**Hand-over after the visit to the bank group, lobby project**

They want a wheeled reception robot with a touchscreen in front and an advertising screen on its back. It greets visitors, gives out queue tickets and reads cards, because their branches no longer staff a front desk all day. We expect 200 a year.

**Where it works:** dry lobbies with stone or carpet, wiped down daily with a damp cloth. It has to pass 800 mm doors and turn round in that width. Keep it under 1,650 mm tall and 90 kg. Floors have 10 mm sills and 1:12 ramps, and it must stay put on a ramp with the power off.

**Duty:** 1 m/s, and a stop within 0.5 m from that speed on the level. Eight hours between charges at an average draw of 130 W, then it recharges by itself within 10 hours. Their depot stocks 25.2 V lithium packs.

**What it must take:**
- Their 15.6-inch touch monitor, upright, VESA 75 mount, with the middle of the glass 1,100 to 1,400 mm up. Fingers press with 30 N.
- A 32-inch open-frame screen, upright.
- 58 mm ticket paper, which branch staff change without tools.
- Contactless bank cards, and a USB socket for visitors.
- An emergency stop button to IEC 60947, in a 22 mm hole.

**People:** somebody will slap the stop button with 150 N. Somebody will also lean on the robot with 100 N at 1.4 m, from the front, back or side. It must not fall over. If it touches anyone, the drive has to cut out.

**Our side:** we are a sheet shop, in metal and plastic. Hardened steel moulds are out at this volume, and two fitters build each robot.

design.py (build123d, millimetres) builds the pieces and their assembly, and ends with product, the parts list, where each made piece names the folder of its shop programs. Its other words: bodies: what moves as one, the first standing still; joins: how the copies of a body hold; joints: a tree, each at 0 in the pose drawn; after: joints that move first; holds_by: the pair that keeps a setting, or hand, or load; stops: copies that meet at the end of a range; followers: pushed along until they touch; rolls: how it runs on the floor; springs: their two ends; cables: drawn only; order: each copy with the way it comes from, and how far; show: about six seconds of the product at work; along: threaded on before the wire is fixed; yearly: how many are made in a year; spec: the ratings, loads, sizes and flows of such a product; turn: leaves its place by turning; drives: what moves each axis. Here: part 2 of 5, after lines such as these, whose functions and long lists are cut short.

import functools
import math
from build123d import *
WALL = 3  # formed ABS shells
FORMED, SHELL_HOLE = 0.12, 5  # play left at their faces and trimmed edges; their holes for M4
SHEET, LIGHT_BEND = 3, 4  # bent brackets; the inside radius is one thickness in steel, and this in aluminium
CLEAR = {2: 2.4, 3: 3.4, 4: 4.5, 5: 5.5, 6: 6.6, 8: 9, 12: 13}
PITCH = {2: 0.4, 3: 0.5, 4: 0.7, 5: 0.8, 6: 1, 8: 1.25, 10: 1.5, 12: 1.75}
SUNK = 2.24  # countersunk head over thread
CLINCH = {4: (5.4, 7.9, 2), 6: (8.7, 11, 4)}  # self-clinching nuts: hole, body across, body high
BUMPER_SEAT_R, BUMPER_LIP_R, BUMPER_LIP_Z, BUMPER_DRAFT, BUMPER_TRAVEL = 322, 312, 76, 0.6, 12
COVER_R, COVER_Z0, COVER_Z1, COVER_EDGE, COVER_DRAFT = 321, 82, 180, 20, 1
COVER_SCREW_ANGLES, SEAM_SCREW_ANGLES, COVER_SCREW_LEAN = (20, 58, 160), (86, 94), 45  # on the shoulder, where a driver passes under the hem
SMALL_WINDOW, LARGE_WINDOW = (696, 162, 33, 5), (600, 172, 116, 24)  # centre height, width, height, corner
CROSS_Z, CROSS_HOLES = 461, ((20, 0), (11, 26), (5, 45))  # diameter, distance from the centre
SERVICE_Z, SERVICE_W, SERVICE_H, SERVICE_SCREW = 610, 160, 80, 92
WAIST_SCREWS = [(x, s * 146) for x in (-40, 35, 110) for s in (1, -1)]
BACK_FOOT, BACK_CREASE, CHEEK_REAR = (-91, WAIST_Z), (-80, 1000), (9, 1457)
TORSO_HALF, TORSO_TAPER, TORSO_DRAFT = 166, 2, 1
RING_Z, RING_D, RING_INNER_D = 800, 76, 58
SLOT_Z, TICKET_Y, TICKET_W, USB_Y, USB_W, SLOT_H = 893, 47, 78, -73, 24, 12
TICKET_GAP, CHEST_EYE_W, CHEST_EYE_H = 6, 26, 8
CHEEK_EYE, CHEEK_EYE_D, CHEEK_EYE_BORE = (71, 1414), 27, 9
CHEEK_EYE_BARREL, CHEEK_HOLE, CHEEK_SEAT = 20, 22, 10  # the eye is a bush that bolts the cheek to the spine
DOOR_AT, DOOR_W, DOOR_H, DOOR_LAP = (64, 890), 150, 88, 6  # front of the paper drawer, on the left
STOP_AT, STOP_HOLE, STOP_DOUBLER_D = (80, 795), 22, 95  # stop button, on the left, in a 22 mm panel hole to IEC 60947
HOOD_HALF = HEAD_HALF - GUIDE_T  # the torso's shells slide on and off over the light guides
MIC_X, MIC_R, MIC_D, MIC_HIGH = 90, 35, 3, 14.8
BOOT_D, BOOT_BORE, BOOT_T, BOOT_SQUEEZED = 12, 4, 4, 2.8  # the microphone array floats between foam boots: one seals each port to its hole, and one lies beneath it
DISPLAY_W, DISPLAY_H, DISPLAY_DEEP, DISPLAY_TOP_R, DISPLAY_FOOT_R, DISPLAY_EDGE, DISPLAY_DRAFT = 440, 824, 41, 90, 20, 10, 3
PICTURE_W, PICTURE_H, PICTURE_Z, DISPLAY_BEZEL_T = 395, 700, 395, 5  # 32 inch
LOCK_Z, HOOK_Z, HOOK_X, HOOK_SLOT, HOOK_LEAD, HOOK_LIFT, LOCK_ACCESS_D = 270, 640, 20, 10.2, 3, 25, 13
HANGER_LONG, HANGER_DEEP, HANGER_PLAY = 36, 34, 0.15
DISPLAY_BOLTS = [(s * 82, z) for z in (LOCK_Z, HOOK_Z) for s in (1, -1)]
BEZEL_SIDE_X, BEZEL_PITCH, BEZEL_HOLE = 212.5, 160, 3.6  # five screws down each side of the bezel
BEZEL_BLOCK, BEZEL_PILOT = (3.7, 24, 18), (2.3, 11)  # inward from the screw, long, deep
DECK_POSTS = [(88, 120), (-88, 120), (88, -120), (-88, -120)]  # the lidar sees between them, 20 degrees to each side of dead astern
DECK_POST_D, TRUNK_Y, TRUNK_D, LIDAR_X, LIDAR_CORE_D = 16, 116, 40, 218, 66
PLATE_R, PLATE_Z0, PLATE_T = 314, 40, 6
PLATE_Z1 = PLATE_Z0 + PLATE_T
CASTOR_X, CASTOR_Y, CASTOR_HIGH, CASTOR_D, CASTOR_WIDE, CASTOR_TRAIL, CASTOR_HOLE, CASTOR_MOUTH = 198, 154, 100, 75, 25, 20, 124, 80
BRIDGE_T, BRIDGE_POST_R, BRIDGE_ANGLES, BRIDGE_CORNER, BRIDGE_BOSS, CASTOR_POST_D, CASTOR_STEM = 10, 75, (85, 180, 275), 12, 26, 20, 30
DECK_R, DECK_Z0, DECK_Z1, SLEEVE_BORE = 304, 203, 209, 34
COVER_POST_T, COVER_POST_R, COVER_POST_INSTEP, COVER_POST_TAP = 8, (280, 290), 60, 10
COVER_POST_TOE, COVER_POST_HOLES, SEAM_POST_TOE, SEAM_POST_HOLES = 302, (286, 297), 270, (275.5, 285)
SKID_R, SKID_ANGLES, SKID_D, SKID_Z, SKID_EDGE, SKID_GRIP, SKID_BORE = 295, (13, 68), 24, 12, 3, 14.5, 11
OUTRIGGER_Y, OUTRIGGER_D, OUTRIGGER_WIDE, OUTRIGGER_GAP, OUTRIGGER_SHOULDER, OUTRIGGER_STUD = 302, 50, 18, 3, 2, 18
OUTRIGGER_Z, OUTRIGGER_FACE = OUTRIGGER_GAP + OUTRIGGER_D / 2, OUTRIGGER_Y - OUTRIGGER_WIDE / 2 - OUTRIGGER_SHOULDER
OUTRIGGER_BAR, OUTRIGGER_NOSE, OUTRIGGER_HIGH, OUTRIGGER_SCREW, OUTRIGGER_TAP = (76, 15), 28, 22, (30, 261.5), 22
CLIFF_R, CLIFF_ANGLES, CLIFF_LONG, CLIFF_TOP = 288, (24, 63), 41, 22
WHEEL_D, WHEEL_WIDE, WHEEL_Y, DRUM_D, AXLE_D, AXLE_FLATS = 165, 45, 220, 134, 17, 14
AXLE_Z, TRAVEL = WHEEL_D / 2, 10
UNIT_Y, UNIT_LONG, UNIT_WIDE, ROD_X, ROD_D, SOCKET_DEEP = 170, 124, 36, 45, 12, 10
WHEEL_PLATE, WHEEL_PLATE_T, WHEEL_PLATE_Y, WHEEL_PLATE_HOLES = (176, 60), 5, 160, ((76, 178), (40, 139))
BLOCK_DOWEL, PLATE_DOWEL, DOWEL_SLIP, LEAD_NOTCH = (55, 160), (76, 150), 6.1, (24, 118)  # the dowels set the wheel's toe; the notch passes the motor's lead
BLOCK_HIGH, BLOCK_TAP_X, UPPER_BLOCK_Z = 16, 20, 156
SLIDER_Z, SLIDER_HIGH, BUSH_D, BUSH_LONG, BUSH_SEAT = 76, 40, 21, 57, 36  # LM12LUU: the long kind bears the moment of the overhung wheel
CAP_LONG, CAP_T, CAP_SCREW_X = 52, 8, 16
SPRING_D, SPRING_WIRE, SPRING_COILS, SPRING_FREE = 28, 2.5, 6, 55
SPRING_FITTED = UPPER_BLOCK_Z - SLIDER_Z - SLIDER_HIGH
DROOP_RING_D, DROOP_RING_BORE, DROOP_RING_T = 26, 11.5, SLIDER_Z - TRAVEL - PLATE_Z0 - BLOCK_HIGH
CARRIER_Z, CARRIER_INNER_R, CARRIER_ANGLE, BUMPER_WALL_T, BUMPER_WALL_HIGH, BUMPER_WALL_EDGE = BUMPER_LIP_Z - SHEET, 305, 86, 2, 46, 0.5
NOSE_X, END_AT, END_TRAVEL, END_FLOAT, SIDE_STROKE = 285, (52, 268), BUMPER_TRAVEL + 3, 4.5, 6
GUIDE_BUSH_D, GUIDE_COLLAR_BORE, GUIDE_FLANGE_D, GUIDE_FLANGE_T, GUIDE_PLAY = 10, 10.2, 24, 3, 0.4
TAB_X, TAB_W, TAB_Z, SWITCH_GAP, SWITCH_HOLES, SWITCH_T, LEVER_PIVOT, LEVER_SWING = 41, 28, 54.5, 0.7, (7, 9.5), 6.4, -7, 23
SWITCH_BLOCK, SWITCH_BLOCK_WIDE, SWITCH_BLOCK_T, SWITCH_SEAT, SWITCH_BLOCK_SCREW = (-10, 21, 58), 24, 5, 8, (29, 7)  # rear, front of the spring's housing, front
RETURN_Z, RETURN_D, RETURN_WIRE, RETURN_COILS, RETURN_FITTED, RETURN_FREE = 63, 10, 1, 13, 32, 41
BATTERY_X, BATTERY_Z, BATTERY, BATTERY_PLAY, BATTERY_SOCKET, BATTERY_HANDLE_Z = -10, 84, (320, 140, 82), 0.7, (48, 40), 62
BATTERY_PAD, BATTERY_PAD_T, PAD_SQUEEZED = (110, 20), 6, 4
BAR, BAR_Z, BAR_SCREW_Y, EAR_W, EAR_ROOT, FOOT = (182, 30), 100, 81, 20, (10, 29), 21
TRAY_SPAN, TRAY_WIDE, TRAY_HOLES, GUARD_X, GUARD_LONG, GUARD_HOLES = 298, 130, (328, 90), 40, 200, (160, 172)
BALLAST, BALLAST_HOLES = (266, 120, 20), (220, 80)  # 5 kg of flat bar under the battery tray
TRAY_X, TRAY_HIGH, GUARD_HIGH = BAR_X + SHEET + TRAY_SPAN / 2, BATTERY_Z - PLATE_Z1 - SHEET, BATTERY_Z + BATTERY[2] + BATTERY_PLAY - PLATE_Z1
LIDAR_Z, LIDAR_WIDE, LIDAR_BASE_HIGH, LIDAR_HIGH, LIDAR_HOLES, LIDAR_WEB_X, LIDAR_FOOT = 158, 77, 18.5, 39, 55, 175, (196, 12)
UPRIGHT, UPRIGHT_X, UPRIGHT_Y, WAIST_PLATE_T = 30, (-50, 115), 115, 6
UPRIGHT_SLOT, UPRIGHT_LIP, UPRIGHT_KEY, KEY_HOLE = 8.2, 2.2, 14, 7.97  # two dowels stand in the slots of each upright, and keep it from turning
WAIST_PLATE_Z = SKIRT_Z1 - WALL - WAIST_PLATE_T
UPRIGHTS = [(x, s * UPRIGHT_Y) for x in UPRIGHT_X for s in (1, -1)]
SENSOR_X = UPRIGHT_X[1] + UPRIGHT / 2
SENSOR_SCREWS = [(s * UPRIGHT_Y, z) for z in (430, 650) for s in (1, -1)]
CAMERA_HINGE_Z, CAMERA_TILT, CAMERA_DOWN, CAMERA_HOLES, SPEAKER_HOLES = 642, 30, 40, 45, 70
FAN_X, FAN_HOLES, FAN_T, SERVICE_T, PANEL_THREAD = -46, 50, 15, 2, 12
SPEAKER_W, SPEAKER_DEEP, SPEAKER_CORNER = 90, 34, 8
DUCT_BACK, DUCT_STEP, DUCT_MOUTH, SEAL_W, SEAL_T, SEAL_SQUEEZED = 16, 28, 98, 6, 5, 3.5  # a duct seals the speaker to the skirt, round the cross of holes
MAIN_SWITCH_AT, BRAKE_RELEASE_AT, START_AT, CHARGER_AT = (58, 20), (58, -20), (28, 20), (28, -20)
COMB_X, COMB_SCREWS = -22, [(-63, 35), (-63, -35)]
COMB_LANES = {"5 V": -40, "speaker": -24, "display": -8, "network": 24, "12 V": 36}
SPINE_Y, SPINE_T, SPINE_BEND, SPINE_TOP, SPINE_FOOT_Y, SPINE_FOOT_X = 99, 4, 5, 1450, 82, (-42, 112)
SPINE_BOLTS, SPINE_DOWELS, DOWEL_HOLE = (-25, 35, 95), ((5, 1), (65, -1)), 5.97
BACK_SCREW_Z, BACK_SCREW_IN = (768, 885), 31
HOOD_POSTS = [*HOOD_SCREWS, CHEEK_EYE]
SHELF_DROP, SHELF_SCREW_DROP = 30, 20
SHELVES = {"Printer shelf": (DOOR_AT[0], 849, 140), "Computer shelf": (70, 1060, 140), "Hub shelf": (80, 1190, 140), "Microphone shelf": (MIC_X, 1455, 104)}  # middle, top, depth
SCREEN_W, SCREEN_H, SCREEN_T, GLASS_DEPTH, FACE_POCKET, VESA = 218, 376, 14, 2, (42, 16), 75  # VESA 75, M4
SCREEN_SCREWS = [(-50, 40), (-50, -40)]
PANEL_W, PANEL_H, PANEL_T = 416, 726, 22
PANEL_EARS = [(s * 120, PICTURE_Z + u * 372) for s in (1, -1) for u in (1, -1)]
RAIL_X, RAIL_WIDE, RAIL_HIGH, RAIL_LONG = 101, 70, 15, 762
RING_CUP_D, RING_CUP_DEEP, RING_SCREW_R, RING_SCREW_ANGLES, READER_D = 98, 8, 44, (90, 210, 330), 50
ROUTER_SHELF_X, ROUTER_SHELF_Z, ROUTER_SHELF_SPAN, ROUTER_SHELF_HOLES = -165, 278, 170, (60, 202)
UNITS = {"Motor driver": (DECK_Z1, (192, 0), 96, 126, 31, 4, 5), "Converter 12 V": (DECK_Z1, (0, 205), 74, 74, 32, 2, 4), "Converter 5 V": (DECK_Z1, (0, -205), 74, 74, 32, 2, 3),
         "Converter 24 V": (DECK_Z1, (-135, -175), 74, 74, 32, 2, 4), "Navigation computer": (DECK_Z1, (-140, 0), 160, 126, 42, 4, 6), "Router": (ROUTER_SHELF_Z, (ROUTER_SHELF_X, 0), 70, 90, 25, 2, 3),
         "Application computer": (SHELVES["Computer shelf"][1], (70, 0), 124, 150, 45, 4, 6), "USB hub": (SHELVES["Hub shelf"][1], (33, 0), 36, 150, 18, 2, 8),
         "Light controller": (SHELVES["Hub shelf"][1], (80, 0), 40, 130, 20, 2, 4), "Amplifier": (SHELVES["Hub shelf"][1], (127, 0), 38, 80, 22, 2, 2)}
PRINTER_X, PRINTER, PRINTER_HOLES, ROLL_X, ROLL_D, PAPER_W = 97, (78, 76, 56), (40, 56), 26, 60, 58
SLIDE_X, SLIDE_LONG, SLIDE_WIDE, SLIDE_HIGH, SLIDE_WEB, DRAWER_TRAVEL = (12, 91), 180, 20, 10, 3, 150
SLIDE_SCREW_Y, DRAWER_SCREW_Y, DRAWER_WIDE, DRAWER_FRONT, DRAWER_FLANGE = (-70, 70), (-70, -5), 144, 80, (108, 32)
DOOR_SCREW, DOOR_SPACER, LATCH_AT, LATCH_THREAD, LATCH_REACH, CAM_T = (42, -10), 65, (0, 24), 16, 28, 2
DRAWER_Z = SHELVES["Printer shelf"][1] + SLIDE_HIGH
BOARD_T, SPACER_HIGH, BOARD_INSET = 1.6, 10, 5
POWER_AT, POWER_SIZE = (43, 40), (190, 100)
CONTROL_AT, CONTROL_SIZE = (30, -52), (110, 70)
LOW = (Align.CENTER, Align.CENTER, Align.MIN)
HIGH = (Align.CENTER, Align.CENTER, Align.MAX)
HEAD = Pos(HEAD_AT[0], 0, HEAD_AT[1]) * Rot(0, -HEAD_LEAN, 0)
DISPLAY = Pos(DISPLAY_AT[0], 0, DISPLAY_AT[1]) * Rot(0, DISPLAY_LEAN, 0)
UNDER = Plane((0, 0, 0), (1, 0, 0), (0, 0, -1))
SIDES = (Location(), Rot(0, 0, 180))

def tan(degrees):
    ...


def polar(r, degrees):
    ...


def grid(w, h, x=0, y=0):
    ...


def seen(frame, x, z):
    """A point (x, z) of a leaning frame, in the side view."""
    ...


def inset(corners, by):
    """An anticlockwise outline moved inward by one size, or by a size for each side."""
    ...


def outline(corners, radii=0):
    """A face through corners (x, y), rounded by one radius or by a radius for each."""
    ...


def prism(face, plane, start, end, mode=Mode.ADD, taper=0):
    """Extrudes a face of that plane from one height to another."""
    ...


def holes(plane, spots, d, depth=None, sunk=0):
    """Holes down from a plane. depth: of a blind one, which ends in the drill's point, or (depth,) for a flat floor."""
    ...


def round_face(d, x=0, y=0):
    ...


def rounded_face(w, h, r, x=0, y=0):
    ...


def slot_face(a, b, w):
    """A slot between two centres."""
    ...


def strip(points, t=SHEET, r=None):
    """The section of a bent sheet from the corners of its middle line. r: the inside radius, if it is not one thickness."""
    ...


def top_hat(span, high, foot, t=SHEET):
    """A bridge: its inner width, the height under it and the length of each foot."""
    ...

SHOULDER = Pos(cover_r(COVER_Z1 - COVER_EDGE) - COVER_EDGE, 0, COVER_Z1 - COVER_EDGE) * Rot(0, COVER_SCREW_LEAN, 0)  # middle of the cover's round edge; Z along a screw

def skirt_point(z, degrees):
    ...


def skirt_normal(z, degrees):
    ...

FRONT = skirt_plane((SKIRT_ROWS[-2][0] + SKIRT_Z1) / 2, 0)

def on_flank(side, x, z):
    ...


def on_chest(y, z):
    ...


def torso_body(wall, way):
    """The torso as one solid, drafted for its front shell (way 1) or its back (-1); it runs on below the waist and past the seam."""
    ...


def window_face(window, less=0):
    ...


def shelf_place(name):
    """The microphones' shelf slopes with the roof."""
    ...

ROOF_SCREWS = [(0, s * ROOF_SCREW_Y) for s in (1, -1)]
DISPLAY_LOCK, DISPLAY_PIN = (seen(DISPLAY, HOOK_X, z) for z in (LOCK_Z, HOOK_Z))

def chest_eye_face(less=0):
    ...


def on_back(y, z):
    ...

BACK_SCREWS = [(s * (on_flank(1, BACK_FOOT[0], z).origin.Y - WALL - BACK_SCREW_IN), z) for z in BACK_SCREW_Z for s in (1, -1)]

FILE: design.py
def make_bezel_block():  # bonded inside the display housing's rim, beside the LCD; X goes outward from the screw
    (inward, long, deep), wall = BEZEL_BLOCK, DISPLAY_W / 2 - WALL - FORMED / 2 - BEZEL_SIDE_X
    with BuildPart() as block:
        prism(outline([(-inward, -deep), (wall - deep * tan(DISPLAY_DRAFT), -deep), (wall, 0), (-inward, 0)]), Plane.XZ, -long / 2, long / 2)
        holes(Plane.XY, [(0, 0)], BEZEL_PILOT[0], BEZEL_PILOT[1:])
    return block.part


def before_skirt(gap):
    """In the speaker's frame, seen from the side: what lies nearer to the skirt's inside than this gap, or beyond it."""
    inside = [skirt_point(z, 0) - skirt_normal(z, 0) * WALL for z in range(CROSS_Z - 60, CROSS_Z + 61, 20)]
    curve = [(p.Z - CROSS_Z, p.X - SENSOR_X - SHEET - gap) for p in inside]
    with BuildSketch() as beyond:
        with BuildLine():
            Spline(*curve)
            Polyline(curve[-1], (curve[-1][0], 100), (curve[0][0], 100), curve[0])
        make_face()
    return beyond.face()


def duct_face(wide):
    return rounded_face(wide, wide, SPEAKER_CORNER + (wide - SPEAKER_W) / 2)


def make_speaker_duct():  # bonded round the speaker's box
    beyond, collar = before_skirt(SEAL_SQUEEZED), SPEAKER_W + 0.3
    with BuildPart() as duct:
        prism(duct_face(collar + 2 * WALL), Plane.XY, DUCT_BACK, DUCT_STEP)
        prism(duct_face(DUCT_MOUTH + 2 * SEAL_W), Plane.XY, DUCT_STEP - WALL, 80)
        prism(duct_face(collar), Plane.XY, DUCT_BACK, DUCT_STEP, Mode.SUBTRACT)
        prism(duct_face(DUCT_MOUTH), Plane.XY, DUCT_STEP, 80, Mode.SUBTRACT)
        chamfer(duct.faces().sort_by(Axis.Z)[0].inner_wires()[0].edges(), 1)
        prism(beyond, Plane.YZ, -DUCT_MOUTH, DUCT_MOUTH, Mode.SUBTRACT)
    return duct.part


def make_window_frame():
    top, foot = (window[0] + s * (window[2] / 2 + rim) - FRONT.origin.Z for window, s, rim in ((SMALL_WINDOW, 1, 4), (LARGE_WINDOW, -1, 8)))
    with BuildPart() as frame:
        prism(rounded_face(LARGE_WINDOW[1] + 14, top - foot, 8, 0, (top + foot) / 2), Plane.XY, -2, 0)
        for window in (SMALL_WINDOW, LARGE_WINDOW):
            prism(window_face(window, 4), Plane.XY, -2, 0, Mode.SUBTRACT)
    return frame.part


def make_service_panel():
    with BuildPart() as panel:
        prism(rounded_face(2 * SERVICE_SCREW + 20, SERVICE_H + 16, 12), Plane.XY, 0, SERVICE_T)
        holes(Plane.XY, [(SERVICE_SCREW, 0), (-SERVICE_SCREW, 0)], CLEAR[4])
        holes(Plane.XY, grid(FAN_HOLES, FAN_HOLES, FAN_X), CLEAR[3])
        holes(Plane.XY, [START_AT, CHARGER_AT, BRAKE_RELEASE_AT], PANEL_THREAD + 0.3)
        prism(rounded_face(19.2, 12.9, 0, *MAIN_SWITCH_AT), Plane.XY, 0, SERVICE_T, Mode.SUBTRACT)
        for y in range(-24, 25, 8):
            reach = math.sqrt(26 ** 2 - y ** 2)
            prism(slot_face((FAN_X - reach, y), (FAN_X + reach, y), 4), Plane.XY, 0, SERVICE_T, Mode.SUBTRACT)
    return panel.part


def make_paper_door():
    with BuildPart() as door:
        prism(rounded_face(DOOR_W + 2 * DOOR_LAP, DOOR_H + 2 * DOOR_LAP, 12), Plane.XY, 0, WALL)
        holes(Plane.XY, across(*DOOR_SCREW), CLEAR[4])
        holes(Plane.XY, [LATCH_AT], LATCH_THREAD + 0.3)
    return door.part


def make_screw_boss():  # bonded behind a shell
    with BuildPart() as boss:
        Cylinder(8, 8, align=HIGH)
        holes(Plane.XY, [(0, 0)], 5)
    return boss.part


def make_shell_block():  # bonded to the flank; X goes forward from the spine's flange, Y outward from the screw
    rise = lambda x: BACK_SCREW_IN - 0.1 - (x + WALL + SPINE_T) * tan(TORSO_DRAFT)
    with BuildPart() as block:
        prism(outline([(0, -8), (16, -8), (64, rise(64) - 6), (64, rise(64)), (36, rise(36)), (0, 9)], [2, 6, 2, 0, 0, 2]), Plane.XY, -10, 10)
        holes(Plane((0, 0, 0), z_dir=(-1, 0, 0)), [(0, 0)], 5, (10,))
    return block.part


def make_stop_doubler():  # bonded behind the flank, it spreads a slap on the stop button
    with BuildPart() as doubler:
        Cylinder(STOP_DOUBLER_D / 2, WALL, align=HIGH)
        holes(Plane.XY, [(0, 0)], STOP_HOLE + 1)
    return doubler.part


CHEEK_EYE_LONG = round(on_flank(1, *CHEEK_EYE).origin.Y - HOOD_HALF + 0.6, 1)


def make_cheek_eye():  # stands on the hood
    with BuildPart() as eye:
        with BuildSketch(Plane.XZ):
            barrel, rim, top = CHEEK_EYE_BARREL / 2, CHEEK_EYE_D / 2, CHEEK_EYE_LONG + 2
            add(outline([(0, 0), (barrel - 1, 0), (barrel, 1), (barrel, CHEEK_EYE_LONG), (rim, CHEEK_EYE_LONG), (rim, top - 1), (rim - 1, top), (0, top)]))
        revolve(axis=Axis.Z)
        holes(Plane.XY, [(0, 0)], CLEAR[4])
        holes(Plane.XY.offset(top), [(0, 0)], CHEEK_EYE_BORE, (top - CHEEK_SEAT,))
    return eye.part


def tongue_place(side):
    """Inside the cheek at its eye: Z outward, X forward and square to the back's edge."""
    seat, edge = on_flank(side, *CHEEK_EYE).offset(-WALL), Vector(CHEEK_REAR[0] - BACK_CREASE[0], 0, CHEEK_REAR[1] - BACK_CREASE[1])
    return Plane(seat.origin, seat.z_dir.cross(edge) * side, seat.z_dir).location


def make_back_tongue():  # bonded in the top of the torso's back; the cheek's eye passes through it
    hollows = [tongue_place(1).inverse() * torso_body(WALL + play, way) for play, way in ((FORMED, -1), (2 * FORMED, 1))]
    with BuildPart() as tongue:
        prism(outline([(-58, -11), (17, -18), (17, 18), (-58, 11)], [0, 14, 14, 0]), Plane.XY, -6, 1)
        for hollow in hollows:
            add(hollow, mode=Mode.INTERSECT)
        holes(Plane.XY, [(0, 0)], CHEEK_EYE_BARREL + 1)
    return tongue.part


def make_lit_ring():
    with BuildPart() as ring:
        with BuildSketch(Plane.XZ):
            back, ledge = -WALL - RING_CUP_DEEP, -WALL - RING_CUP_DEEP + 4
            add(outline([(0, -WALL), (0, ledge), (RING_D / 2 + 1, ledge), (RING_D / 2 + 1, back), (RING_CUP_D / 2, back), (RING_CUP_D / 2, -WALL), (RING_D / 2 - 0.2, -WALL), (RING_D / 2 - 0.2, 0), (RING_INNER_D / 2, 0), (RING_INNER_D / 2, -WALL)]))
        revolve(axis=Axis.Z)
        holes(Plane.XY, [polar(RING_SCREW_R, a) for a in RING_SCREW_ANGLES], 3)
    return ring.part


def make_ring_disc():
    with BuildPart() as disc:
        Cylinder(RING_INNER_D / 2 - 0.2, WALL, align=HIGH)
    return disc.part


def ticket_spigot():
    return rounded_face(TICKET_W - 0.6, SLOT_H - 0.6, 4)


def make_ticket_bezel():
    with BuildPart() as bezel:
        prism(ticket_spigot(), Plane.XY, -WALL, 0)
        prism(rounded_face(TICKET_W + 8, SLOT_H + 10, 4), Plane.XY, -WALL - 3, -WALL)
        prism(rounded_face(PAPER_W + 2 + TICKET_GAP, TICKET_GAP, TICKET_GAP / 2), Plane.XY, -WALL - 3, 0, Mode.SUBTRACT)
    return bezel.part


TICKET_BACK = on_chest(TICKET_Y, SLOT_Z).offset(-WALL - 3)


def make_ticket_chute():  # bonded behind the bezel, it leads the ticket from the printer's mouth
    mouth = PRINTER_X + PRINTER[0] / 2 + 1.5 - TICKET_BACK.origin.X
    with BuildPart() as chute:
        prism(rounded_face(PAPER_W + 14, 18, 2), Plane.YZ, mouth, 3)
        prism(outline([(mouth, -7), (3, -2), (3, 2), (mouth, 7)]), Plane.XZ, -PAPER_W / 2 - 2, PAPER_W / 2 + 2, Mode.SUBTRACT)
        split(bisect_by=Plane((0, 0, 0), z_dir=TICKET_BACK.z_dir), keep=Keep.BOTTOM)
    return chute.part


def make_chest_eye():
    with BuildPart() as eye:
        prism(chest_eye_face(0.05), Plane.XY, -WALL, 0)
    return eye.part


# ---------------------------------------------------------------- chassis, column and spine

CASTORS = [(a * CASTOR_X, b * CASTOR_Y) for a, b in ((1, 1), (1, -1), (-1, 1), (-1, -1))]
BRIDGES = [Pos(x, y, CASTOR_HIGH) * Rot(0, 0, math.degrees(math.atan2(y, x))) for x, y in CASTORS]
BRIDGE_HOLES = [polar(BRIDGE_POST_R, a) for a in BRIDGE_ANGLES]
CASTOR_POSTS = [tuple((place * Pos(*p)).position)[:2] for place in BRIDGES for p in BRIDGE_HOLES]
GUARD_SCREWS = grid(*GUARD_HOLES, GUARD_X)
LIDAR_FOOT_SCREWS = [(LIDAR_FOOT[0], s * LIDAR_FOOT[1]) for s in (1, -1)]
CLIFFS = [p for a in CLIFF_ANGLES for p in grid(*polar(2 * CLIFF_R, a))]
SKIDS = [p for a in SKID_ANGLES for p in grid(*polar(2 * SKID_R, a))]
COVER_POST_SCREWS = [polar(r, s * a) for angles, radii in ((COVER_SCREW_ANGLES, COVER_POST_HOLES), (SEAM_SCREW_ANGLES, SEAM_POST_HOLES)) for a in angles for s in (1, -1) for r in radii]
END_BUSHES = [(END_AT[0], s * END_AT[1]) for s in (1, -1)]
GUIDE_BUSHES = [(NOSE_X, 0), *END_BUSHES]
SWITCH_BLOCK_SCREWS = [(SWITCH_BLOCK_SCREW[0], s * SWITCH_BLOCK_SCREW[1]) for s in (1, -1)]


def both_ends(spots):
    return [(s * x, s * y) for s in (1, -1) for x, y in spots]


def across(x, y=0):
    return [(x, y), (-x, y)]


WHEEL_PLATE_SCREWS = [p for spot in WHEEL_PLATE_HOLES for p in across(*spot)]
WHEEL_DOWELS = across(*BLOCK_DOWEL) + across(*PLATE_DOWEL)
TRAY_SCREWS = grid(*TRAY_HOLES, TRAY_X)
BALLAST_SCREWS = grid(*BALLAST_HOLES, TRAY_X)
BLOCK_SCREWS = both_ends([(x + u, y + v) for x, y in END_BUSHES for u, v in SWITCH_BLOCK_SCREWS])
OUTRIGGER_SCREWS = both_ends(across(*OUTRIGGER_SCREW))


def unit_screws(name):
    _, (x, y), long, wide, _, screws, _ = UNITS[name]
    return grid(long / 2, wide + 14, x, y) if screws == 4 else [(x, y + s * (wide / 2 + 7)) for s in (1, -1)]


def board_holes(size, at=(0, 0)):
    return [(at[0] + k * (size[0] / 2 - BOARD_INSET), at[1] + s * (size[1] / 2 - BOARD_INSET)) for k in (-1, 0, 1) for s in (-1, 1)]


def units_on(z):
    return [name for name, unit in UNITS.items() if unit[0] == z]


def make_base_plate():
    with BuildPart() as plate:
        Cylinder(PLATE_R, PLATE_T, align=HIGH)
        for side in SIDES:  # its ends follow the bumpers' walls at full stroke
            prism(side * round_face(2 * (WALL_R - 1), 1 - BUMPER_TRAVEL), Plane.XY, -PLATE_T, 0, Mode.INTERSECT)
            prism(side * rounded_face(OUTRIGGER_D + 4, 60, 6, 0, OUTRIGGER_FACE + 30), Plane.XY, -PLATE_T, 0, Mode.SUBTRACT)
        inner, step, outer = UNIT_Y - UNIT_WIDE / 2 - 4, UNIT_Y + UNIT_WIDE / 2 + 5, WHEEL_Y + WHEEL_WIDE / 2 + 7.5
        half = [(LEAD_NOTCH[0] / 2, LEAD_NOTCH[1]), (LEAD_NOTCH[0] / 2, inner), (UNIT_LONG / 2 + 2, inner), (UNIT_LONG / 2 + 2, step), (WHEEL_D / 2 + 2, step), (WHEEL_D / 2 + 2, outer)]
        for side in SIDES:
            prism(side * outline(half + [(-x, y) for x, y in half[::-1]], 4), Plane.XY, -PLATE_T, 0, Mode.SUBTRACT)
        holes(Plane.XY, CASTORS, CASTOR_HOLE)
        for x, y in CASTORS:
            prism(slot_face((x, y), (2 * x, 2 * y), CASTOR_MOUTH), Plane.XY, -PLATE_T, 0, Mode.SUBTRACT)
        holes(Plane.XY, DECK_POSTS + OUTRIGGER_SCREWS + BALLAST_SCREWS, CLEAR[6])
        holes(Plane.XY, CASTOR_POSTS, CLEAR[8])
        holes(Plane.XY, LIDAR_FOOT_SCREWS + COVER_POST_SCREWS, CLEAR[4])
        holes(Plane.XY, both_ends(across(*PLATE_DOWEL)), DOWEL_SLIP)
        holes(Plane.XY, GUARD_SCREWS + TRAY_SCREWS + both_ends(GUIDE_BUSHES + WHEEL_PLATE_SCREWS), 5)
        holes(Plane.XY, BLOCK_SCREWS, 4)
        holes(Plane.XY, SKIDS, 6)
        holes(Plane.XY, CLIFFS, 12)
    return plate.part


def make_skid():
    high = PLATE_Z0 - SKID_Z
    with BuildPart() as skid:
        Cylinder(SKID_D / 2, high, align=LOW)
        chamfer(skid.faces().sort_by(Axis.Z)[0].edges(), SKID_EDGE)
        holes(Plane.XY, [(0, 0)], CLEAR[6])
        holes(UNDER, [(0, 0)], SKID_BORE, (high - SKID_GRIP,))
    return skid.part


def make_castor_bridge():  # X points outward
    left, inner, right = BRIDGE_HOLES
    with BuildPart() as bridge:
        prism(outline(inset([left, inner, right, (BRIDGE_BOSS - BRIDGE_CORNER, 0)], -BRIDGE_CORNER), BRIDGE_CORNER), Plane.XY, 0, BRIDGE_T)
        holes(Plane.XY, BRIDGE_HOLES, CLEAR[8])
        holes(Plane.XY, [(0, 0)], 12.5)
    return bridge.part


def make_castor_post():
    return post(CASTOR_POST_D, CASTOR_HIGH - PLATE_Z1, 8)


OUTRIGGER_SEAT = Plane((0, OUTRIGGER_FACE - OUTRIGGER_SCREW[1], OUTRIGGER_Z - PLATE_Z0), z_dir=(0, 1, 0))


def outrigger_face():
    (x, y), nose, face = (v / 2 for v in OUTRIGGER_BAR), OUTRIGGER_NOSE / 2, OUTRIGGER_SEAT.origin.Y
    half, radii = [(x, -y), (x, y), (nose, y), (nose, face)], [4, 4, 6, 2]
    return outline(half + [(-a, b) for a, b in half[::-1]], radii + radii[::-1])


def make_outrigger_block():  # hangs under the base plate, measured from between its screws
    with BuildPart() as block:
        prism(outrigger_face(), Plane.XY, -OUTRIGGER_HIGH, 0)
        holes(Plane.XY, across(OUTRIGGER_SCREW[0]), 6)
        holes(OUTRIGGER_SEAT, [(0, 0)], 10 - PITCH[10], OUTRIGGER_TAP + 3 * PITCH[10])
        holes(OUTRIGGER_SEAT, [(0, 0)], 10, (OUTRIGGER_TAP,))
    return block.part


def make_wheel_plate():
    with BuildPart() as plate:
        prism(rounded_face(*WHEEL_PLATE, 6, 0, WHEEL_PLATE_Y), Plane.XY, -WHEEL_PLATE_T, 0)
        holes(Plane.XY, WHEEL_DOWELS, DOWEL_HOLE)
        holes(Plane.XY, across(BLOCK_TAP_X, UNIT_Y), CLEAR[6])
        holes(Plane.XY, WHEEL_PLATE_SCREWS, CLEAR[5])
    return plate.part


def make_rod_block():  # the lower one as it stands; turned over, the upper one
    with BuildPart() as block:
        Box(UNIT_LONG, UNIT_WIDE, BLOCK_HIGH, align=LOW)
        fillet(block.edges().filter_by(Axis.Z), 4)
        holes(Plane.XY.offset(BLOCK_HIGH), across(ROD_X), ROD_D, (SOCKET_DEEP,), ROD_D + 1)
        holes(Plane((0, 0, 0), (1, 0, 0), (0, 0, -1)), across(ROD_X), CLEAR[6], sunk=SUNK * 6)
        holes(Plane.XY, across(BLOCK_TAP_X), 6)
        holes(Plane.XY, across(BLOCK_DOWEL[0], BLOCK_DOWEL[1] - UNIT_Y), DOWEL_SLIP)
    return block.part


def make_wheel_carrier():
    under = Plane((0, 0, 0), (1, 0, 0), (0, 0, -1))
    with BuildPart() as carrier:
        Box(UNIT_LONG, UNIT_WIDE, SLIDER_HIGH, align=LOW)
        fillet(carrier.edges().filter_by(Axis.Z), 4)
        holes(Plane.XY.offset(SLIDER_HIGH), across(ROD_X), BUSH_D, (BUSH_SEAT,), BUSH_D + 1)
        holes(under, across(ROD_X), ROD_D + 1)
        Box(AXLE_D + 0.1, UNIT_WIDE, AXLE_Z + AXLE_FLATS / 2 - SLIDER_Z, align=LOW, mode=Mode.SUBTRACT)
        holes(under, across(CAP_SCREW_X), 5, 18)
        holes(under, across(CAP_SCREW_X), 6, (14,))
    return carrier.part


def make_axle_cap():
    with BuildPart() as cap:
        Box(CAP_LONG, UNIT_WIDE, CAP_T, align=HIGH)
        fillet(cap.edges().filter_by(Axis.Z), 4)
        holes(Plane.XY, across(CAP_SCREW_X), CLEAR[6], sunk=SUNK * 6)
    return cap.part


def tube(outer, inner, long):
    with BuildPart() as piece:
        Cylinder(outer / 2, long, align=LOW)
        holes(Plane.XY, [(0, 0)], inner)
    return piece.part


def make_wheel_spring():
    return tube(SPRING_D, SPRING_D - 2 * SPRING_WIRE, SPRING_FITTED)


def make_droop_ring():  # grips its rod
    return tube(DROOP_RING_D, DROOP_RING_BORE, DROOP_RING_T)


def make_return_spring():
    return tube(RETURN_D, RETURN_D - 2 * RETURN_WIRE, RETURN_FITTED)


WALL_R = BUMPER_SEAT_R - BUMPER_WALL_T

def make_bumper_carrier():
    half, tab = GUIDE_BUSH_D / 2, END_AT[0] + TAB_X + SHEET / 2
    rear, front, inner = END_AT[0] - half - 6, tab - 3.5 * SHEET, END_AT[1] - TAB_W / 2
    with BuildPart() as carrier:
        revolve(Rot(0, 0, -CARRIER_ANGLE) * (Plane.XZ * outline([(CARRIER_INNER_R, 0), (WALL_R, 0), (WALL_R, SHEET), (CARRIER_INNER_R, SHEET)])), Axis.Z, 2 * CARRIER_ANGLE)
        prism(rounded_face(42, TAB_W, 4, NOSE_X + 7), Plane.XY, 0, SHEET)
        prism(slot_face((NOSE_X - 1, 0), (NOSE_X + BUMPER_TRAVEL + 1, 0), GUIDE_BUSH_D + GUIDE_PLAY), Plane.XY, 0, SHEET, Mode.SUBTRACT)
        for s in (1, -1):
            prism(outline([(rear, s * inner), (front, s * inner), (front, s * CARRIER_INNER_R), (rear, s * CARRIER_INNER_R)], [4, 0, 0, 0]), Plane.XY, 0, SHEET)
            prism(strip([(front, SHEET / 2), (tab, SHEET / 2), (tab, TAB_Z - CARRIER_Z)]), Plane.XZ.offset(-s * END_AT[1]), -TAB_W / 2, TAB_W / 2)
            prism(rounded_face(GUIDE_BUSH_D + END_TRAVEL, GUIDE_BUSH_D + 2 * END_FLOAT, half / 2, END_AT[0] + END_TRAVEL / 2, s * END_AT[1]), Plane.XY, 0, SHEET, Mode.SUBTRACT)
        holes(Plane.YZ.offset(tab + SHEET / 2), across(END_AT[1], RETURN_Z - CARRIER_Z), 3, (SHEET,))
    return carrier.part


def make_bumper_wall():  # backs the foam; of round-edge flat bar, since a hand reaches under it; stitch-welded under the carrier's rim
    with BuildPart() as wall:
        revolve(Rot(0, 0, -CARRIER_ANGLE) * (Plane.XZ * rounded_face(BUMPER_WALL_T, BUMPER_WALL_HIGH, BUMPER_WALL_EDGE, WALL_R + BUMPER_WALL_T / 2)), Axis.Z, 2 * CARRIER_ANGLE)
    return wall.part


GUIDE_HIGH = CARRIER_Z - PLATE_Z1
GUIDE_BUSH_LONG = GUIDE_HIGH + SHEET + GUIDE_PLAY


def make_guide_bush():
    with BuildPart() as bush:
        Cylinder(GUIDE_BUSH_D / 2, GUIDE_BUSH_LONG, align=LOW)
        chamfer(bush.faces().sort_by(Axis.Z)[0].edges(), 0.5)
        prism(round_face(GUIDE_FLANGE_D), Plane.XY, GUIDE_BUSH_LONG, GUIDE_BUSH_LONG + GUIDE_FLANGE_T)
        holes(Plane.XY, [(0, 0)], CLEAR[5])
    return bush.part


def make_guide_collar():  # carries the bumper's nose
    return tube(GUIDE_FLANGE_D, GUIDE_COLLAR_BORE, GUIDE_HIGH)


SWITCH_FACE = TAB_X + SHEET + SWITCH_GAP
SWITCH_SCREWS = [(SWITCH_FACE + SWITCH_HOLES[0], s * SWITCH_HOLES[1] / 2) for s in (1, -1)]


def make_switch_block():  # carries one end of a bumper, with its spring and switch
    rear, housing, front = SWITCH_BLOCK
    with BuildPart() as block:
        for start, end, high in ((rear, front, SWITCH_BLOCK_T), (rear, housing, GUIDE_HIGH), (SWITCH_FACE, front, SWITCH_SEAT)):
            prism(rounded_face(end - start, SWITCH_BLOCK_WIDE, 3, (start + end) / 2), Plane.XY, 0, high)
        holes(Plane.YZ.offset(housing), [(0, RETURN_Z - PLATE_Z1)], RETURN_D + 1.2, (RETURN_FITTED - TAB_X + housing,), RETURN_D + 2.2)
        holes(Plane.XY, [(0, 0)], GUIDE_BUSH_D + GUIDE_PLAY)
        holes(Plane.XY, SWITCH_BLOCK_SCREWS, CLEAR[4])
        holes(Plane.XY, SWITCH_SCREWS, 1.7)
    return block.part


def make_battery_pad():  # squeezed by a third, it holds the battery against the guard's stop with about 100 N
    with BuildPart() as pad:
        prism(rounded_face(*BATTERY_PAD, 5), Plane.XY, 0, BATTERY_PAD_T)
    return pad.part


def make_battery_bar():
    with BuildPart() as bar:
        prism(rounded_face(*BAR, 6), Plane.XY, -SHEET, 0)
        holes(Plane.XY, across(BAR_SCREW_Y), CLEAR[6])
    return bar.part


def make_ballast_bar():  # gives the robot more hold when it is pushed
    with BuildPart() as ballast:
        Box(*BALLAST, align=LOW)
        holes(Plane.XY, grid(*BALLAST_HOLES), 6)
    return ballast.part


def make_battery_tray():  # two ears on its rear leg take the bar, high enough for a driver to pass over the bumper
    (low, high), top = EAR_ROOT, BAR_Z + EAR_W / 2 - PLATE_Z1
    inner, outer = BAR_SCREW_Y - EAR_W / 2, BAR_SCREW_Y + EAR_W / 2
    ear = [(outer, low), (outer, top), (inner, top), (inner, high)]
    with BuildPart() as tray:
        prism(top_hat(TRAY_SPAN, TRAY_HIGH, FOOT), Plane.XZ, -TRAY_WIDE / 2, TRAY_WIDE / 2)
        prism(outline(ear + [(-y, z) for y, z in ear[::-1]], 4), Plane.YZ, -TRAY_SPAN / 2 - SHEET, -TRAY_SPAN / 2)
        prism(rounded_face(TRAY_SPAN - 50, TRAY_WIDE - 60, 15), Plane.XY, TRAY_HIGH, TRAY_HIGH + SHEET, Mode.SUBTRACT)
        holes(Plane.XY, grid(*TRAY_HOLES), CLEAR[5])
        holes(Plane.YZ.offset(-TRAY_SPAN / 2), across(BAR_SCREW_Y, BAR_Z - PLATE_Z1), CLINCH[6][0], (SHEET,))
    return tray.part


def make_battery_guard():  # a tunnel over the tray, with a stop in front
    top, stop = GUARD_HIGH + SHEET / 2, BATTERY_X + BATTERY[0] / 2 + SHEET / 2 - GUARD_X
    with BuildPart() as guard:
        prism(top_hat(BATTERY[1] + 2 * BATTERY_PLAY, GUARD_HIGH, FOOT), Plane.YZ, -GUARD_LONG / 2, GUARD_LONG / 2)
        prism(strip([(GUARD_LONG / 2, top), (stop, top), (stop, top - 30)]), Plane.XZ, -45, 45)
        prism(rounded_face(GUARD_LONG - 50, BATTERY[1] - 50, 15), Plane.XY, GUARD_HIGH, GUARD_HIGH + SHEET, Mode.SUBTRACT)
        holes(Plane.XY, grid(*GUARD_HOLES), CLEAR[5])
    return guard.part


def make_lidar_bracket():
    web, top = LIDAR_WEB_X - LIDAR_X + SHEET / 2, LIDAR_Z - PLATE_Z1
    with BuildPart() as bracket:
        prism(strip([(web + 31, SHEET / 2), (web, SHEET / 2), (web, top - SHEET / 2), (0, top - SHEET / 2)]), Plane.XZ, -21, 21)
        prism(rounded_face(70, 70, 5), Plane.XY, top - SHEET, top)
        holes(Plane.XY, grid(LIDAR_HOLES, LIDAR_HOLES), CLEAR[3])
        holes(Plane.XY.offset(SHEET), [(x - LIDAR_X, y) for x, y in LIDAR_FOOT_SCREWS], CLINCH[4][0], (SHEET,))
    return bracket.part


def post(d, long, thread):
    """A round post, tapped at both ends to 2.5 threads' diameters."""
    with BuildPart() as piece:
        Cylinder(d / 2, long, align=LOW)
        chamfer(piece.edges().filter_by(GeomType.CIRCLE), 0.5)
        for end in (Plane.XY.offset(long), Plane((0, 0, 0), z_dir=(0, 0, -1))):
            holes(end, [(0, 0)], thread - PITCH[thread], 2.5 * thread + 3 * PITCH[thread])
            holes(end, [(0, 0)], thread, (2.5 * thread,))
    return piece.part


def make_deck_post():
    return post(DECK_POST_D, DECK_Z0 - PLATE_Z1, 6)


def cover_post_taps(radii):
    return [Plane(SHOULDER).offset(COVER_EDGE - WALL - FORMED), *[Plane((r, 0, PLATE_Z1), z_dir=(0, 0, -1)) for r in radii]]


def cover_post(toe, radii):
    """X is the radius. toe: where its foot ends, inward or outward; radii: of the screws in it."""
    inner, outer = COVER_POST_R
    heel, shin, way = (inner, outer, 1) if toe > outer else (outer, inner, -1)
    foot = [(heel, PLATE_Z1), (toe, PLATE_Z1), (toe, COVER_POST_INSTEP), (shin, COVER_POST_INSTEP + 6)][::way]
    low, middle, high = (seen(SHOULDER * Rot(0, a, 0), 0, COVER_EDGE - WALL - FORMED) for a in (25, 0, -25))
    with BuildPart() as post:
        with BuildSketch(Plane.XZ):
            with BuildLine():
                Polyline(high, (outer, high[1]), (inner, high[1] - outer + inner), *foot, (outer, low[1] - low[0] + outer), low)
                ThreePointArc(low, middle, high)
            make_face()
        extrude(amount=COVER_POST_T / 2, both=True)
        for seat in cover_post_taps(radii):
            holes(seat, [(0, 0)], 4 - PITCH[4], COVER_POST_TAP + 3 * PITCH[4])
            holes(seat, [(0, 0)], 4, (COVER_POST_TAP,))
    return post.part


def make_cover_post():  # the bumper's carrier moves over its toe
    return cover_post(COVER_POST_TOE, COVER_POST_HOLES)


def make_seam_post():  # its toe points away from the outrigger wheel
    return cover_post(SEAM_POST_TOE, SEAM_POST_HOLES)


SLEEVE_LONG = DECK_Z1 - COVER_Z1 + WALL + 2
ROUTER_SHELF_SCREWS = grid(*ROUTER_SHELF_HOLES, ROUTER_SHELF_X)
UPRIGHT_KEYS = [(x, y + s * UPRIGHT_KEY) for x, y in UPRIGHTS for s in (1, -1)]
SPACERS = board_holes(POWER_SIZE, POWER_AT) + board_holes(CONTROL_SIZE, CONTROL_AT)


def make_trunk_sleeve():
    with BuildPart() as sleeve:
        Cylinder(TRUNK_D / 2 - 0.2, SLEEVE_LONG, align=HIGH)
        Cylinder(TRUNK_D / 2 + 2.5, 2, align=LOW)
        holes(Plane.XY, [(0, 0)], SLEEVE_BORE)
    return sleeve.part


def make_deck():
    with BuildPart() as deck:
        Cylinder(DECK_R, DECK_Z1 - DECK_Z0, align=HIGH)
        holes(Plane.XY, DECK_POSTS, CLEAR[6], sunk=SUNK * 6)
        holes(Plane.XY, UPRIGHTS, CLEAR[8])
        holes(Plane.XY, UPRIGHT_KEYS, KEY_HOLE)
        holes(Plane.XY, [(0, TRUNK_Y), (0, -TRUNK_Y)], TRUNK_D)
        holes(Plane.XY, ROUTER_SHELF_SCREWS + [p for name in units_on(DECK_Z1) for p in unit_screws(name)], 4)
        holes(Plane.XY, SPACERS, 3)
    return deck.part


def make_router_shelf():
    with BuildPart() as shelf:
        prism(top_hat(ROUTER_SHELF_SPAN, ROUTER_SHELF_Z - DECK_Z1 - SHEET, 23), Plane.YZ, -42, 42)
        holes(Plane.XY, grid(*ROUTER_SHELF_HOLES), CLEAR[4])
        holes(Plane.XY, [(x - ROUTER_SHELF_X, y) for x, y in unit_screws("Router")], CLINCH[4][0])
    return shelf.part


def upright_outline():
    """30 x 30 profile with four slots of 8."""
    half, lip = UPRIGHT / 2, UPRIGHT / 2 - UPRIGHT_LIP
    side = [(half, UPRIGHT_SLOT / 2), (lip, UPRIGHT_SLOT / 2), (lip, 8.2), (half - 4.5, 8.2), (6, 3.7)]
    slot = [(half, -half), *[(x, -y) for x, y in side], *side[::-1]]
    return [tuple(Vector(p).rotate(Axis.Z, a))[:2] for a in range(0, 360, 90) for p in slot]


def make_upright():
    long = WAIST_PLATE_Z - DECK_Z1
    with BuildPart() as upright:
        prism(outline(upright_outline()), Plane.XY, 0, long)
        holes(Plane.XY, [(0, 0)], 6.8)
        for end in (Plane.XY.offset(long), Plane((0, 0, 0), z_dir=(0, 0, -1))):
            holes(end, [(0, 0)], 8, (22,))
    return upright.part


CAMERA_TAB = Plane(Pos(0, CAMERA_HINGE_Z - 4, SHEET / 2) * Rot(CAMERA_TILT, 0, 0) * Pos(0, -CAMERA_DOWN, SHEET / 2))


def make_sensor_plate():
    hinge, foot = CAMERA_HINGE_Z, CROSS_Z - 52
    with BuildPart() as plate:
        prism(rounded_face(2 * UPRIGHT_Y + UPRIGHT, WAIST_PLATE_Z - 4 - foot, 8, 0, (WAIST_PLATE_Z - 4 + foot) / 2), Plane.XY, 0, SHEET)
        prism(rounded_face(130, 100, 3, 0, hinge - 50), Plane.XY, 0, SHEET, Mode.SUBTRACT)
        tip = (CAMERA_TAB.location * Pos(0, -14, -SHEET / 2)).position
        prism(strip([(hinge + 5, SHEET / 2), (hinge - 4, SHEET / 2), (tip.Y, tip.Z)]), Plane.YZ, -45, 45)
        holes(CAMERA_TAB, across(CAMERA_HOLES / 2), CLEAR[3], (SHEET,))
        holes(Plane.XY, SENSOR_SCREWS, CLEAR[5])
        holes(Plane.XY, across(CAMERA_HOLES, SMALL_WINDOW[0]) + grid(SPEAKER_HOLES, SPEAKER_HOLES, 0, CROSS_Z), CLEAR[4])
        holes(Plane.XY, [(-20, SMALL_WINDOW[0]), (0, CROSS_Z)], 18)
    return plate.part


def make_waist_plate():
    with BuildPart() as plate:
        prism(outline([(-84, -156), (155, -156), (155, 156), (-84, 156)], [30, 48, 48, 30]), Plane.XY, 0, WAIST_PLATE_T)
        prism(rounded_face(160, 110, 25, 25), Plane.XY, 0, WAIST_PLATE_T, Mode.SUBTRACT)
        holes(Plane.XY, UPRIGHTS, CLEAR[8])
        holes(Plane.XY, WAIST_SCREWS + COMB_SCREWS, 4)
        holes(Plane.XY, [(x, s * SPINE_FOOT_Y) for x in SPINE_BOLTS for s in (1, -1)], 6)
        holes(Plane.XY, [(x, s * SPINE_FOOT_Y) for x, s in SPINE_DOWELS], DOWEL_HOLE)
    return plate.part


def make_cable_comb():  # each rising cable is tied into its notch, and hangs there instead of on its plug
    rear, front = COMB_SCREWS[0][0] - 4.5, COMB_X + 8
    with BuildPart() as comb:
        prism(rounded_face(front - rear, 100, 3, (front + rear) / 2), Plane.XY, 0, WALL)
        for y in COMB_LANES.values():
            prism(slot_face((COMB_X, y), (front + 4, y), 6), Plane.XY, 0, WALL, Mode.SUBTRACT)
        holes(Plane.XY, [(COMB_X - 10, y) for y in COMB_LANES.values()] + COMB_SCREWS, CLEAR[4])
    return comb.part


def shelf_screws(name):
    return [seen(shelf_place(name), *p) for p in across(SHELVES[name][2] / 2 - 20, -SHELF_SCREW_DROP)]


SPINE_Z = WAIST_PLATE_Z + WAIST_PLATE_T
SPINE_MIDDLE, SPINE_FACE, SPINE_FOLD = SPINE_Y + SPINE_T / 2, SPINE_Y + SPINE_T, SPINE_BEND + SPINE_T


def spine_flange(a, b, reach):
    """A flange along the edge from a to b of the left spine plate, which reaches to this Y."""
    a, b = Vector(a[0], SPINE_MIDDLE, a[1]), Vector(b[0], SPINE_MIDDLE, b[1])
    plane = Plane(a, Vector(0, 1, 0).cross(b - a), b - a)
    fold = SPINE_FOLD - SPINE_T / 2
    prism(strip([(-4, 0), (fold, 0), (fold, (reach - SPINE_MIDDLE) * plane.y_dir.Y)], SPINE_T, SPINE_BEND), plane, 0, (b - a).length)


def make_spine_left():
    back = [tuple(on_back(0, z).offset(-WALL - FORMED - SPINE_FOLD).origin)[::2] for z in (BACK_SCREW_Z[1] + 14, BACK_SCREW_Z[0] - 14)]
    rear = [seen(DISPLAY, SPINE_T, z) for z in (HOOK_Z + 20, LOCK_Z - 20)]
    foot = [(x, SPINE_Z + SPINE_FOLD) for x in SPINE_FOOT_X]
    front = [(150, 790), (168, 850), (168, 1140), seen(HEAD, -32, -62), seen(HEAD, -32, 62), (140, SPINE_TOP), (36, SPINE_TOP), (8, 1340)]
    drawer = [(DOOR_AT[0] + a * (DOOR_W / 2 + 1), DOOR_AT[1] + b * (DOOR_H / 2 + 1)) for a, b in ((-1, -1), (1, -1), (1, 1), (-1, 1))]
    side = Plane.XZ.offset(-SPINE_Y)
    with BuildPart() as spine:
        prism(outline(foot + front + rear + back), side, -SPINE_T, 0)
        for corners, r in (([(-40, 770), (115, 770), (125, 808), (-40, 808)], 12), (drawer, 10), ([(-50, 1085), (120, 1085), (120, 1150), (-40, 1150)], 15),
                           ([(-20, 1210), (180, 1210), (155, 1320), (5, 1320)], 15)):
            prism(outline(corners, r), side, -SPINE_T, 0, Mode.SUBTRACT)
        holes(side, [p for name in SHELVES for p in shelf_screws(name)] + [seen(HEAD, *p) for p in SCREEN_SCREWS], CLEAR[4])
        holes(side, HOOD_POSTS, CLINCH[4][0])
        holes(side, [DISPLAY_PIN], CLINCH[6][0])
        holes(side, [DISPLAY_LOCK], CLEAR[6])
        spine_flange(*foot, SPINE_FOOT_Y - 14)
        spine_flange(*back, BACK_SCREWS[2][0] + 9)
        holes(Plane.XY.offset(SPINE_Z + SPINE_T), [(x, SPINE_FOOT_Y) for x in SPINE_BOLTS], CLEAR[6], (SPINE_T,))
        holes(Plane.XY.offset(SPINE_Z + SPINE_T), [(x, SPINE_FOOT_Y) for x, _ in SPINE_DOWELS], 6.2, (SPINE_T,))
        for y, z in BACK_SCREWS[::2]:
            holes(on_back(y, z).offset(-WALL - FORMED), [(0, 0)], CLEAR[4], (SPINE_T,))
    return spine.part


def make_spine_right():
    left = make_spine_left()
    with BuildPart() as spine:
        add(left)
        mirror(about=Plane.XZ, mode=Mode.REPLACE)
    return spine.part


def channel(drop, play=0):
    """The section of a cross member between the spine plates, its top at 0."""
    half = SPINE_Y - play - SHEET / 2
    return strip([(-half, -drop), (-half, -SHEET / 2), (half, -SHEET / 2), (half, -drop)], r=LIGHT_BEND)


def shelf(name, plain=()):
    middle, top, deep = SHELVES[name]
    with BuildPart() as piece:
        prism(channel(SHELF_DROP), Plane.YZ, -deep / 2, deep / 2)
        holes(Plane.XZ, [seen(shelf_place(name).inverse(), *p) for p in shelf_screws(name)], CLINCH[4][0])
        if units_on(top):
            holes(Plane.XY, [(x - middle, y) for unit in units_on(top) for x, y in unit_screws(unit)], CLINCH[4][0])
        for d, spots in plain:
            holes(Plane.XY, [(x - middle, y) for x, y in spots], d)
    return piece.part


PRINTER_SCREWS = grid(*PRINTER_HOLES, PRINTER_X - 6, TICKET_Y)
SLIDE_SCREWS, DRAWER_SCREWS = ([(x, y) for x in SLIDE_X for y in ys] for ys in (SLIDE_SCREW_Y, DRAWER_SCREW_Y))
DOOR = on_flank(1, *DOOR_AT).offset(FORMED / 2).location


def make_printer_shelf():
    return shelf("Printer shelf", [(CLEAR[3], SLIDE_SCREWS)])


def make_printer_tray():  # its flange is parallel to the flank, and carries the door on two spacers
    flange, (wide, high) = Plane(Pos(0, 0, -DRAWER_Z) * DOOR).offset(-DOOR_SPACER), DRAWER_FLANGE
    root = flange.offset(-SHEET / 2).origin
    root -= flange.y_dir * ((root.Z - SHEET / 2) / flange.y_dir.Z)
    section = Plane(root, Vector(0, 0, 1).cross(-flange.x_dir), -flange.x_dir)
    top = section.to_local_coords(root + flange.y_dir * high)
    with BuildPart() as tray:
        prism(rounded_face(DRAWER_WIDE, SLIDE_LONG / 2 + DRAWER_FRONT, 5, DOOR_AT[0], (DRAWER_FRONT - SLIDE_LONG / 2) / 2), Plane.XY, 0, SHEET)
        prism(strip([(-20, 0), (0, 0), (top.X, top.Y)], r=LIGHT_BEND), section, -wide / 2, wide / 2)
        holes(Plane.XY, PRINTER_SCREWS, CLEAR[4])
        holes(Plane.XY, DRAWER_SCREWS, CLEAR[3])
        holes(flange, across(*DOOR_SCREW), CLINCH[4][0], (SHEET,))
    return tray.part


def make_computer_shelf():
    return shelf("Computer shelf")


def make_hub_shelf():
    return shelf("Hub shelf")


def make_microphone_shelf():
    return shelf("Microphone shelf", [(CLINCH[4][0], [(MIC_X, y) for _, y in ROOF_SCREWS]), (18, [(MIC_X, 0)])])


def make_microphone_boot():
    return tube(BOOT_D, BOOT_BORE, BOOT_T)


SCREEN_BACK = GLASS_DEPTH + SCREEN_T


def make_screen_bracket():
    with BuildPart() as bracket:
        prism(channel(46), Plane.XZ, -60, 60)
        holes(Plane.XY, grid(VESA, VESA), CLEAR[4])
        holes(Plane.XY, [(0, 0)], 44)
        holes(Plane.YZ, [(z, x + SCREEN_BACK) for x, z in SCREEN_SCREWS], CLINCH[4][0])
    return bracket.part


STANDOFF_D, STANDOFF_LONG = 7.1, DISPLAY_DEEP - PANEL_T - WALL


def make_display_frame():  # one of two channels, measured from the middle of the LCD; turned end for end, it is the other
    half = RAIL_WIDE / 2 - SHEET / 2
    with BuildPart() as rail:
        prism(strip([(RAIL_X - half, -RAIL_HIGH), (RAIL_X - half, -SHEET / 2), (RAIL_X + half, -SHEET / 2), (RAIL_X + half, -RAIL_HIGH)], r=LIGHT_BEND), Plane.XZ, -RAIL_LONG / 2, RAIL_LONG / 2)
        holes(Plane.XY, [(x, s * (z - PICTURE_Z)) for x, z in DISPLAY_BOLTS[::2] for s in (1, -1)], CLEAR[6])
        holes(Plane.XY, [(x, z - PICTURE_Z) for x, z in PANEL_EARS[:2]], STANDOFF_D)
    return rail.part


def hanger():
    """A channel on the display's back, whose legs go in between the spine plates; Y is up."""
    prism(channel(HANGER_DEEP, HANGER_PLAY), Plane.XZ, -HANGER_LONG / 2, HANGER_LONG / 2)
    holes(Plane.XY, across(DISPLAY_BOLTS[0][0]), CLINCH[6][0])


def make_display_hook():
    half, mouth = HOOK_SLOT / 2, -HANGER_LONG / 2
    side = [(mouth, half + HOOK_LEAD), (mouth + 2 * HOOK_LEAD, half), (half, half)]
    with BuildPart() as hook:
        hanger()
        prism(Pos(0, -HOOK_X) * outline(side + [(y, -z) for y, z in side[::-1]], [0, 0, half, half, 0, 0]), Plane.YZ, -SPINE_Y, SPINE_Y, Mode.SUBTRACT)
    return hook.part


def make_display_bracket():
    with BuildPart() as bracket:
        hanger()
        holes(Plane.YZ, [(0, -HOOK_X)], CLINCH[6][0])
    return bracket.part


def board(size):
    with BuildPart() as piece:
        prism(rounded_face(*size, 3), Plane.XY, 0, BOARD_T)
        holes(Plane.XY, board_holes(size), 3.2)
    return piece.part


def make_power_board():
    return board(POWER_SIZE)


def make_control_board():
    return board(CONTROL_SIZE)


def make_ring_board():
    with BuildPart() as piece:
        Cylinder(RING_CUP_D / 2, BOARD_T, align=LOW)
        holes(Plane.XY, [(0, 0)], READER_D + 6)
        holes(Plane.XY, [polar(RING_SCREW_R, a) for a in RING_SCREW_ANGLES], 3.2)
    return piece.part


# ---------------------------------------------------------------- bought parts

HEADS = {"ISO4762": {3: (5.5, 3, 2.5), 4: (7, 4, 3), 5: (8.5, 5, 4), 6: (10, 6, 5), 8: (13, 8, 6)}, "ISO7380": {3: (5.7, 1.65, 2), 4: (7.6, 2.2, 2.5), 5: (9.5, 2.75, 3), 6: (10.5, 3.3, 4)},
         "ISO10642": {3: (6.72, 1.86, 2), 4: (8.96, 2.48, 2.5), 6: (13.44, 3.72, 4)}, "TAPPING": {2.2: (4.2, 1.8, 1.3), 2.9: (5.5, 2.4, 1.8)}}  # head across, head high, key


def hexagon(flats):
    return outline([polar(flats / math.sqrt(3), a) for a in range(0, 360, 60)])


def turned(*corners, radii=0):
    """A solid of revolution about Z from corners (radius, height)."""
    with BuildPart() as piece:
        revolve(Plane.XZ * outline(corners, radii), Axis.Z)
    return piece.part


@functools.cache
def make_screw(standard, d, long):
    head, high, key = HEADS[standard][d]
    tip, top = [(0, -long), (0.4 * d, -long), (d / 2, 0.1 * d - long)], 0 if standard == "ISO10642" else high
    rest = {"ISO4762": [(d / 2, 0), (head / 2, 0), (head / 2, 0.9 * high), (0.45 * head, high)], "ISO10642": [(d / 2, -high), (head / 2, 0)]}
    body = turned(*tip, *rest.get(standard, [(d / 2, 0), (head / 2, 0), (head / 2, 0.15 * high), (0.42 * head, 0.6 * high), (0.26 * head, high)]), (0, top))
    with BuildPart() as screw:
        add(body)
        prism(hexagon(key), Plane.XY, top - 0.55 * high, top, Mode.SUBTRACT)
    return screw.part


def make_nut(d, flats, high, collar=0):
    with BuildPart() as nut:
        prism(hexagon(flats), Plane.XY, 0, high)
        Cylinder(0.47 * flats, high + collar, align=LOW)
        holes(Plane.XY, [(0, 0)], d)
    return nut.part


def make_spacer(d, flats, long, stud):
    with BuildPart() as spacer:
        prism(hexagon(flats), Plane.XY, 0, long)
        Cylinder(d / 2, stud, align=HIGH)
        holes(Plane.XY.offset(long), [(0, 0)], d, (2 * d,))
    return spacer.part


def make_insert():
    return turned((2, -8), (2.5, -8), (2.5, 0), (2, 0))


def make_clinch_nut(d):
    shank, body, high = CLINCH[d]
    return turned((d / 2, -0.9), (shank / 2, -0.9), (shank / 2, 0), (body / 2, 0), (body / 2, high), (d / 2, high))


LUG_T, LUG_LONG = 0.8, 16


def make_ring_lug():
    with BuildPart() as lug:
        prism(slot_face((0, 0), (-5, 0), 6.5), Plane.XY, 0, LUG_T)
        prism(round_face(4.4, 0, 2.4), Plane.YZ, -LUG_LONG, -7)
        holes(Plane.XY, [(0, 0)], 3.2)
    return lug.part


def make_dowel(d):
    return turned((0, 0), (0.4 * d, 0), (d / 2, 0.1 * d), (d / 2, 12 - 0.1 * d), (0.4 * d, 12), (0, 12))


def make_slot_nut():
    with BuildPart() as nut:
        prism(outline([(-8, 0), (-8, -2), (-6.2, -4), (6.2, -4), (8, -2), (8, 0), (3.8, 0), (3.8, 1.5), (-3.8, 1.5), (-3.8, 0)]), Plane.XZ, -6, 6)
        holes(Plane.XY, [(0, 0)], 5)
    return nut.part


HOOD_SPACER = HOOD_HALF - WALL - SPINE_FACE
PANEL_SPACER = PANEL_T - 2
ROD_LONG = UPPER_BLOCK_Z - PLATE_Z0 - BLOCK_HIGH + 2 * SOCKET_DEEP
BEARING_AT = (-22, 12)  # along the axle from the middle of the tyre
AXLE_END = UNIT_Y - UNIT_WIDE / 2 - 2 - WHEEL_Y


def make_guide_rod():
    return post(ROD_D - 0.03, ROD_LONG, 6)


def make_ball_bushing():  # set in retaining compound
    return tube(BUSH_D - 0.02, ROD_D + 0.01, BUSH_LONG)


def make_buffer():
    return turned((0, -15), (3, -15), (3, 0), (10, 0), (10, SPRING_FITTED - TRAVEL), (0, SPRING_FITTED - TRAVEL), radii=[0, 0, 0, 0, 2, 0])


def make_hub_stator():  # axle with its flats, wound stator and encoder; Z points outward
    body = turned((4, AXLE_END), (AXLE_D / 2, AXLE_END), (AXLE_D / 2, -12), (11, -12), (11, -11), (22, -11), (22, -10), (55, -10), (55, 10), (36, 10), (36, -6), (11, -6), (11, 12), (AXLE_D / 2, 12),
                  (AXLE_D / 2, 22), (0, 22), (0, AXLE_END + 2), (4, AXLE_END + 2))
    with BuildPart() as stator:
        add(body)
        for s in (1, -1):
            prism(rounded_face(20, 4, 0, 0, s * (AXLE_FLATS / 2 + 2)), Plane.XY, AXLE_END, AXLE_END + 2 + UNIT_WIDE, Mode.SUBTRACT)
    return stator.part


def make_hub_brake():  # on the stator's web; coil, springs and friction disc are drawn as one
    return turned((11, -6), (35, -6), (35, 11.8), (11, 11.8))
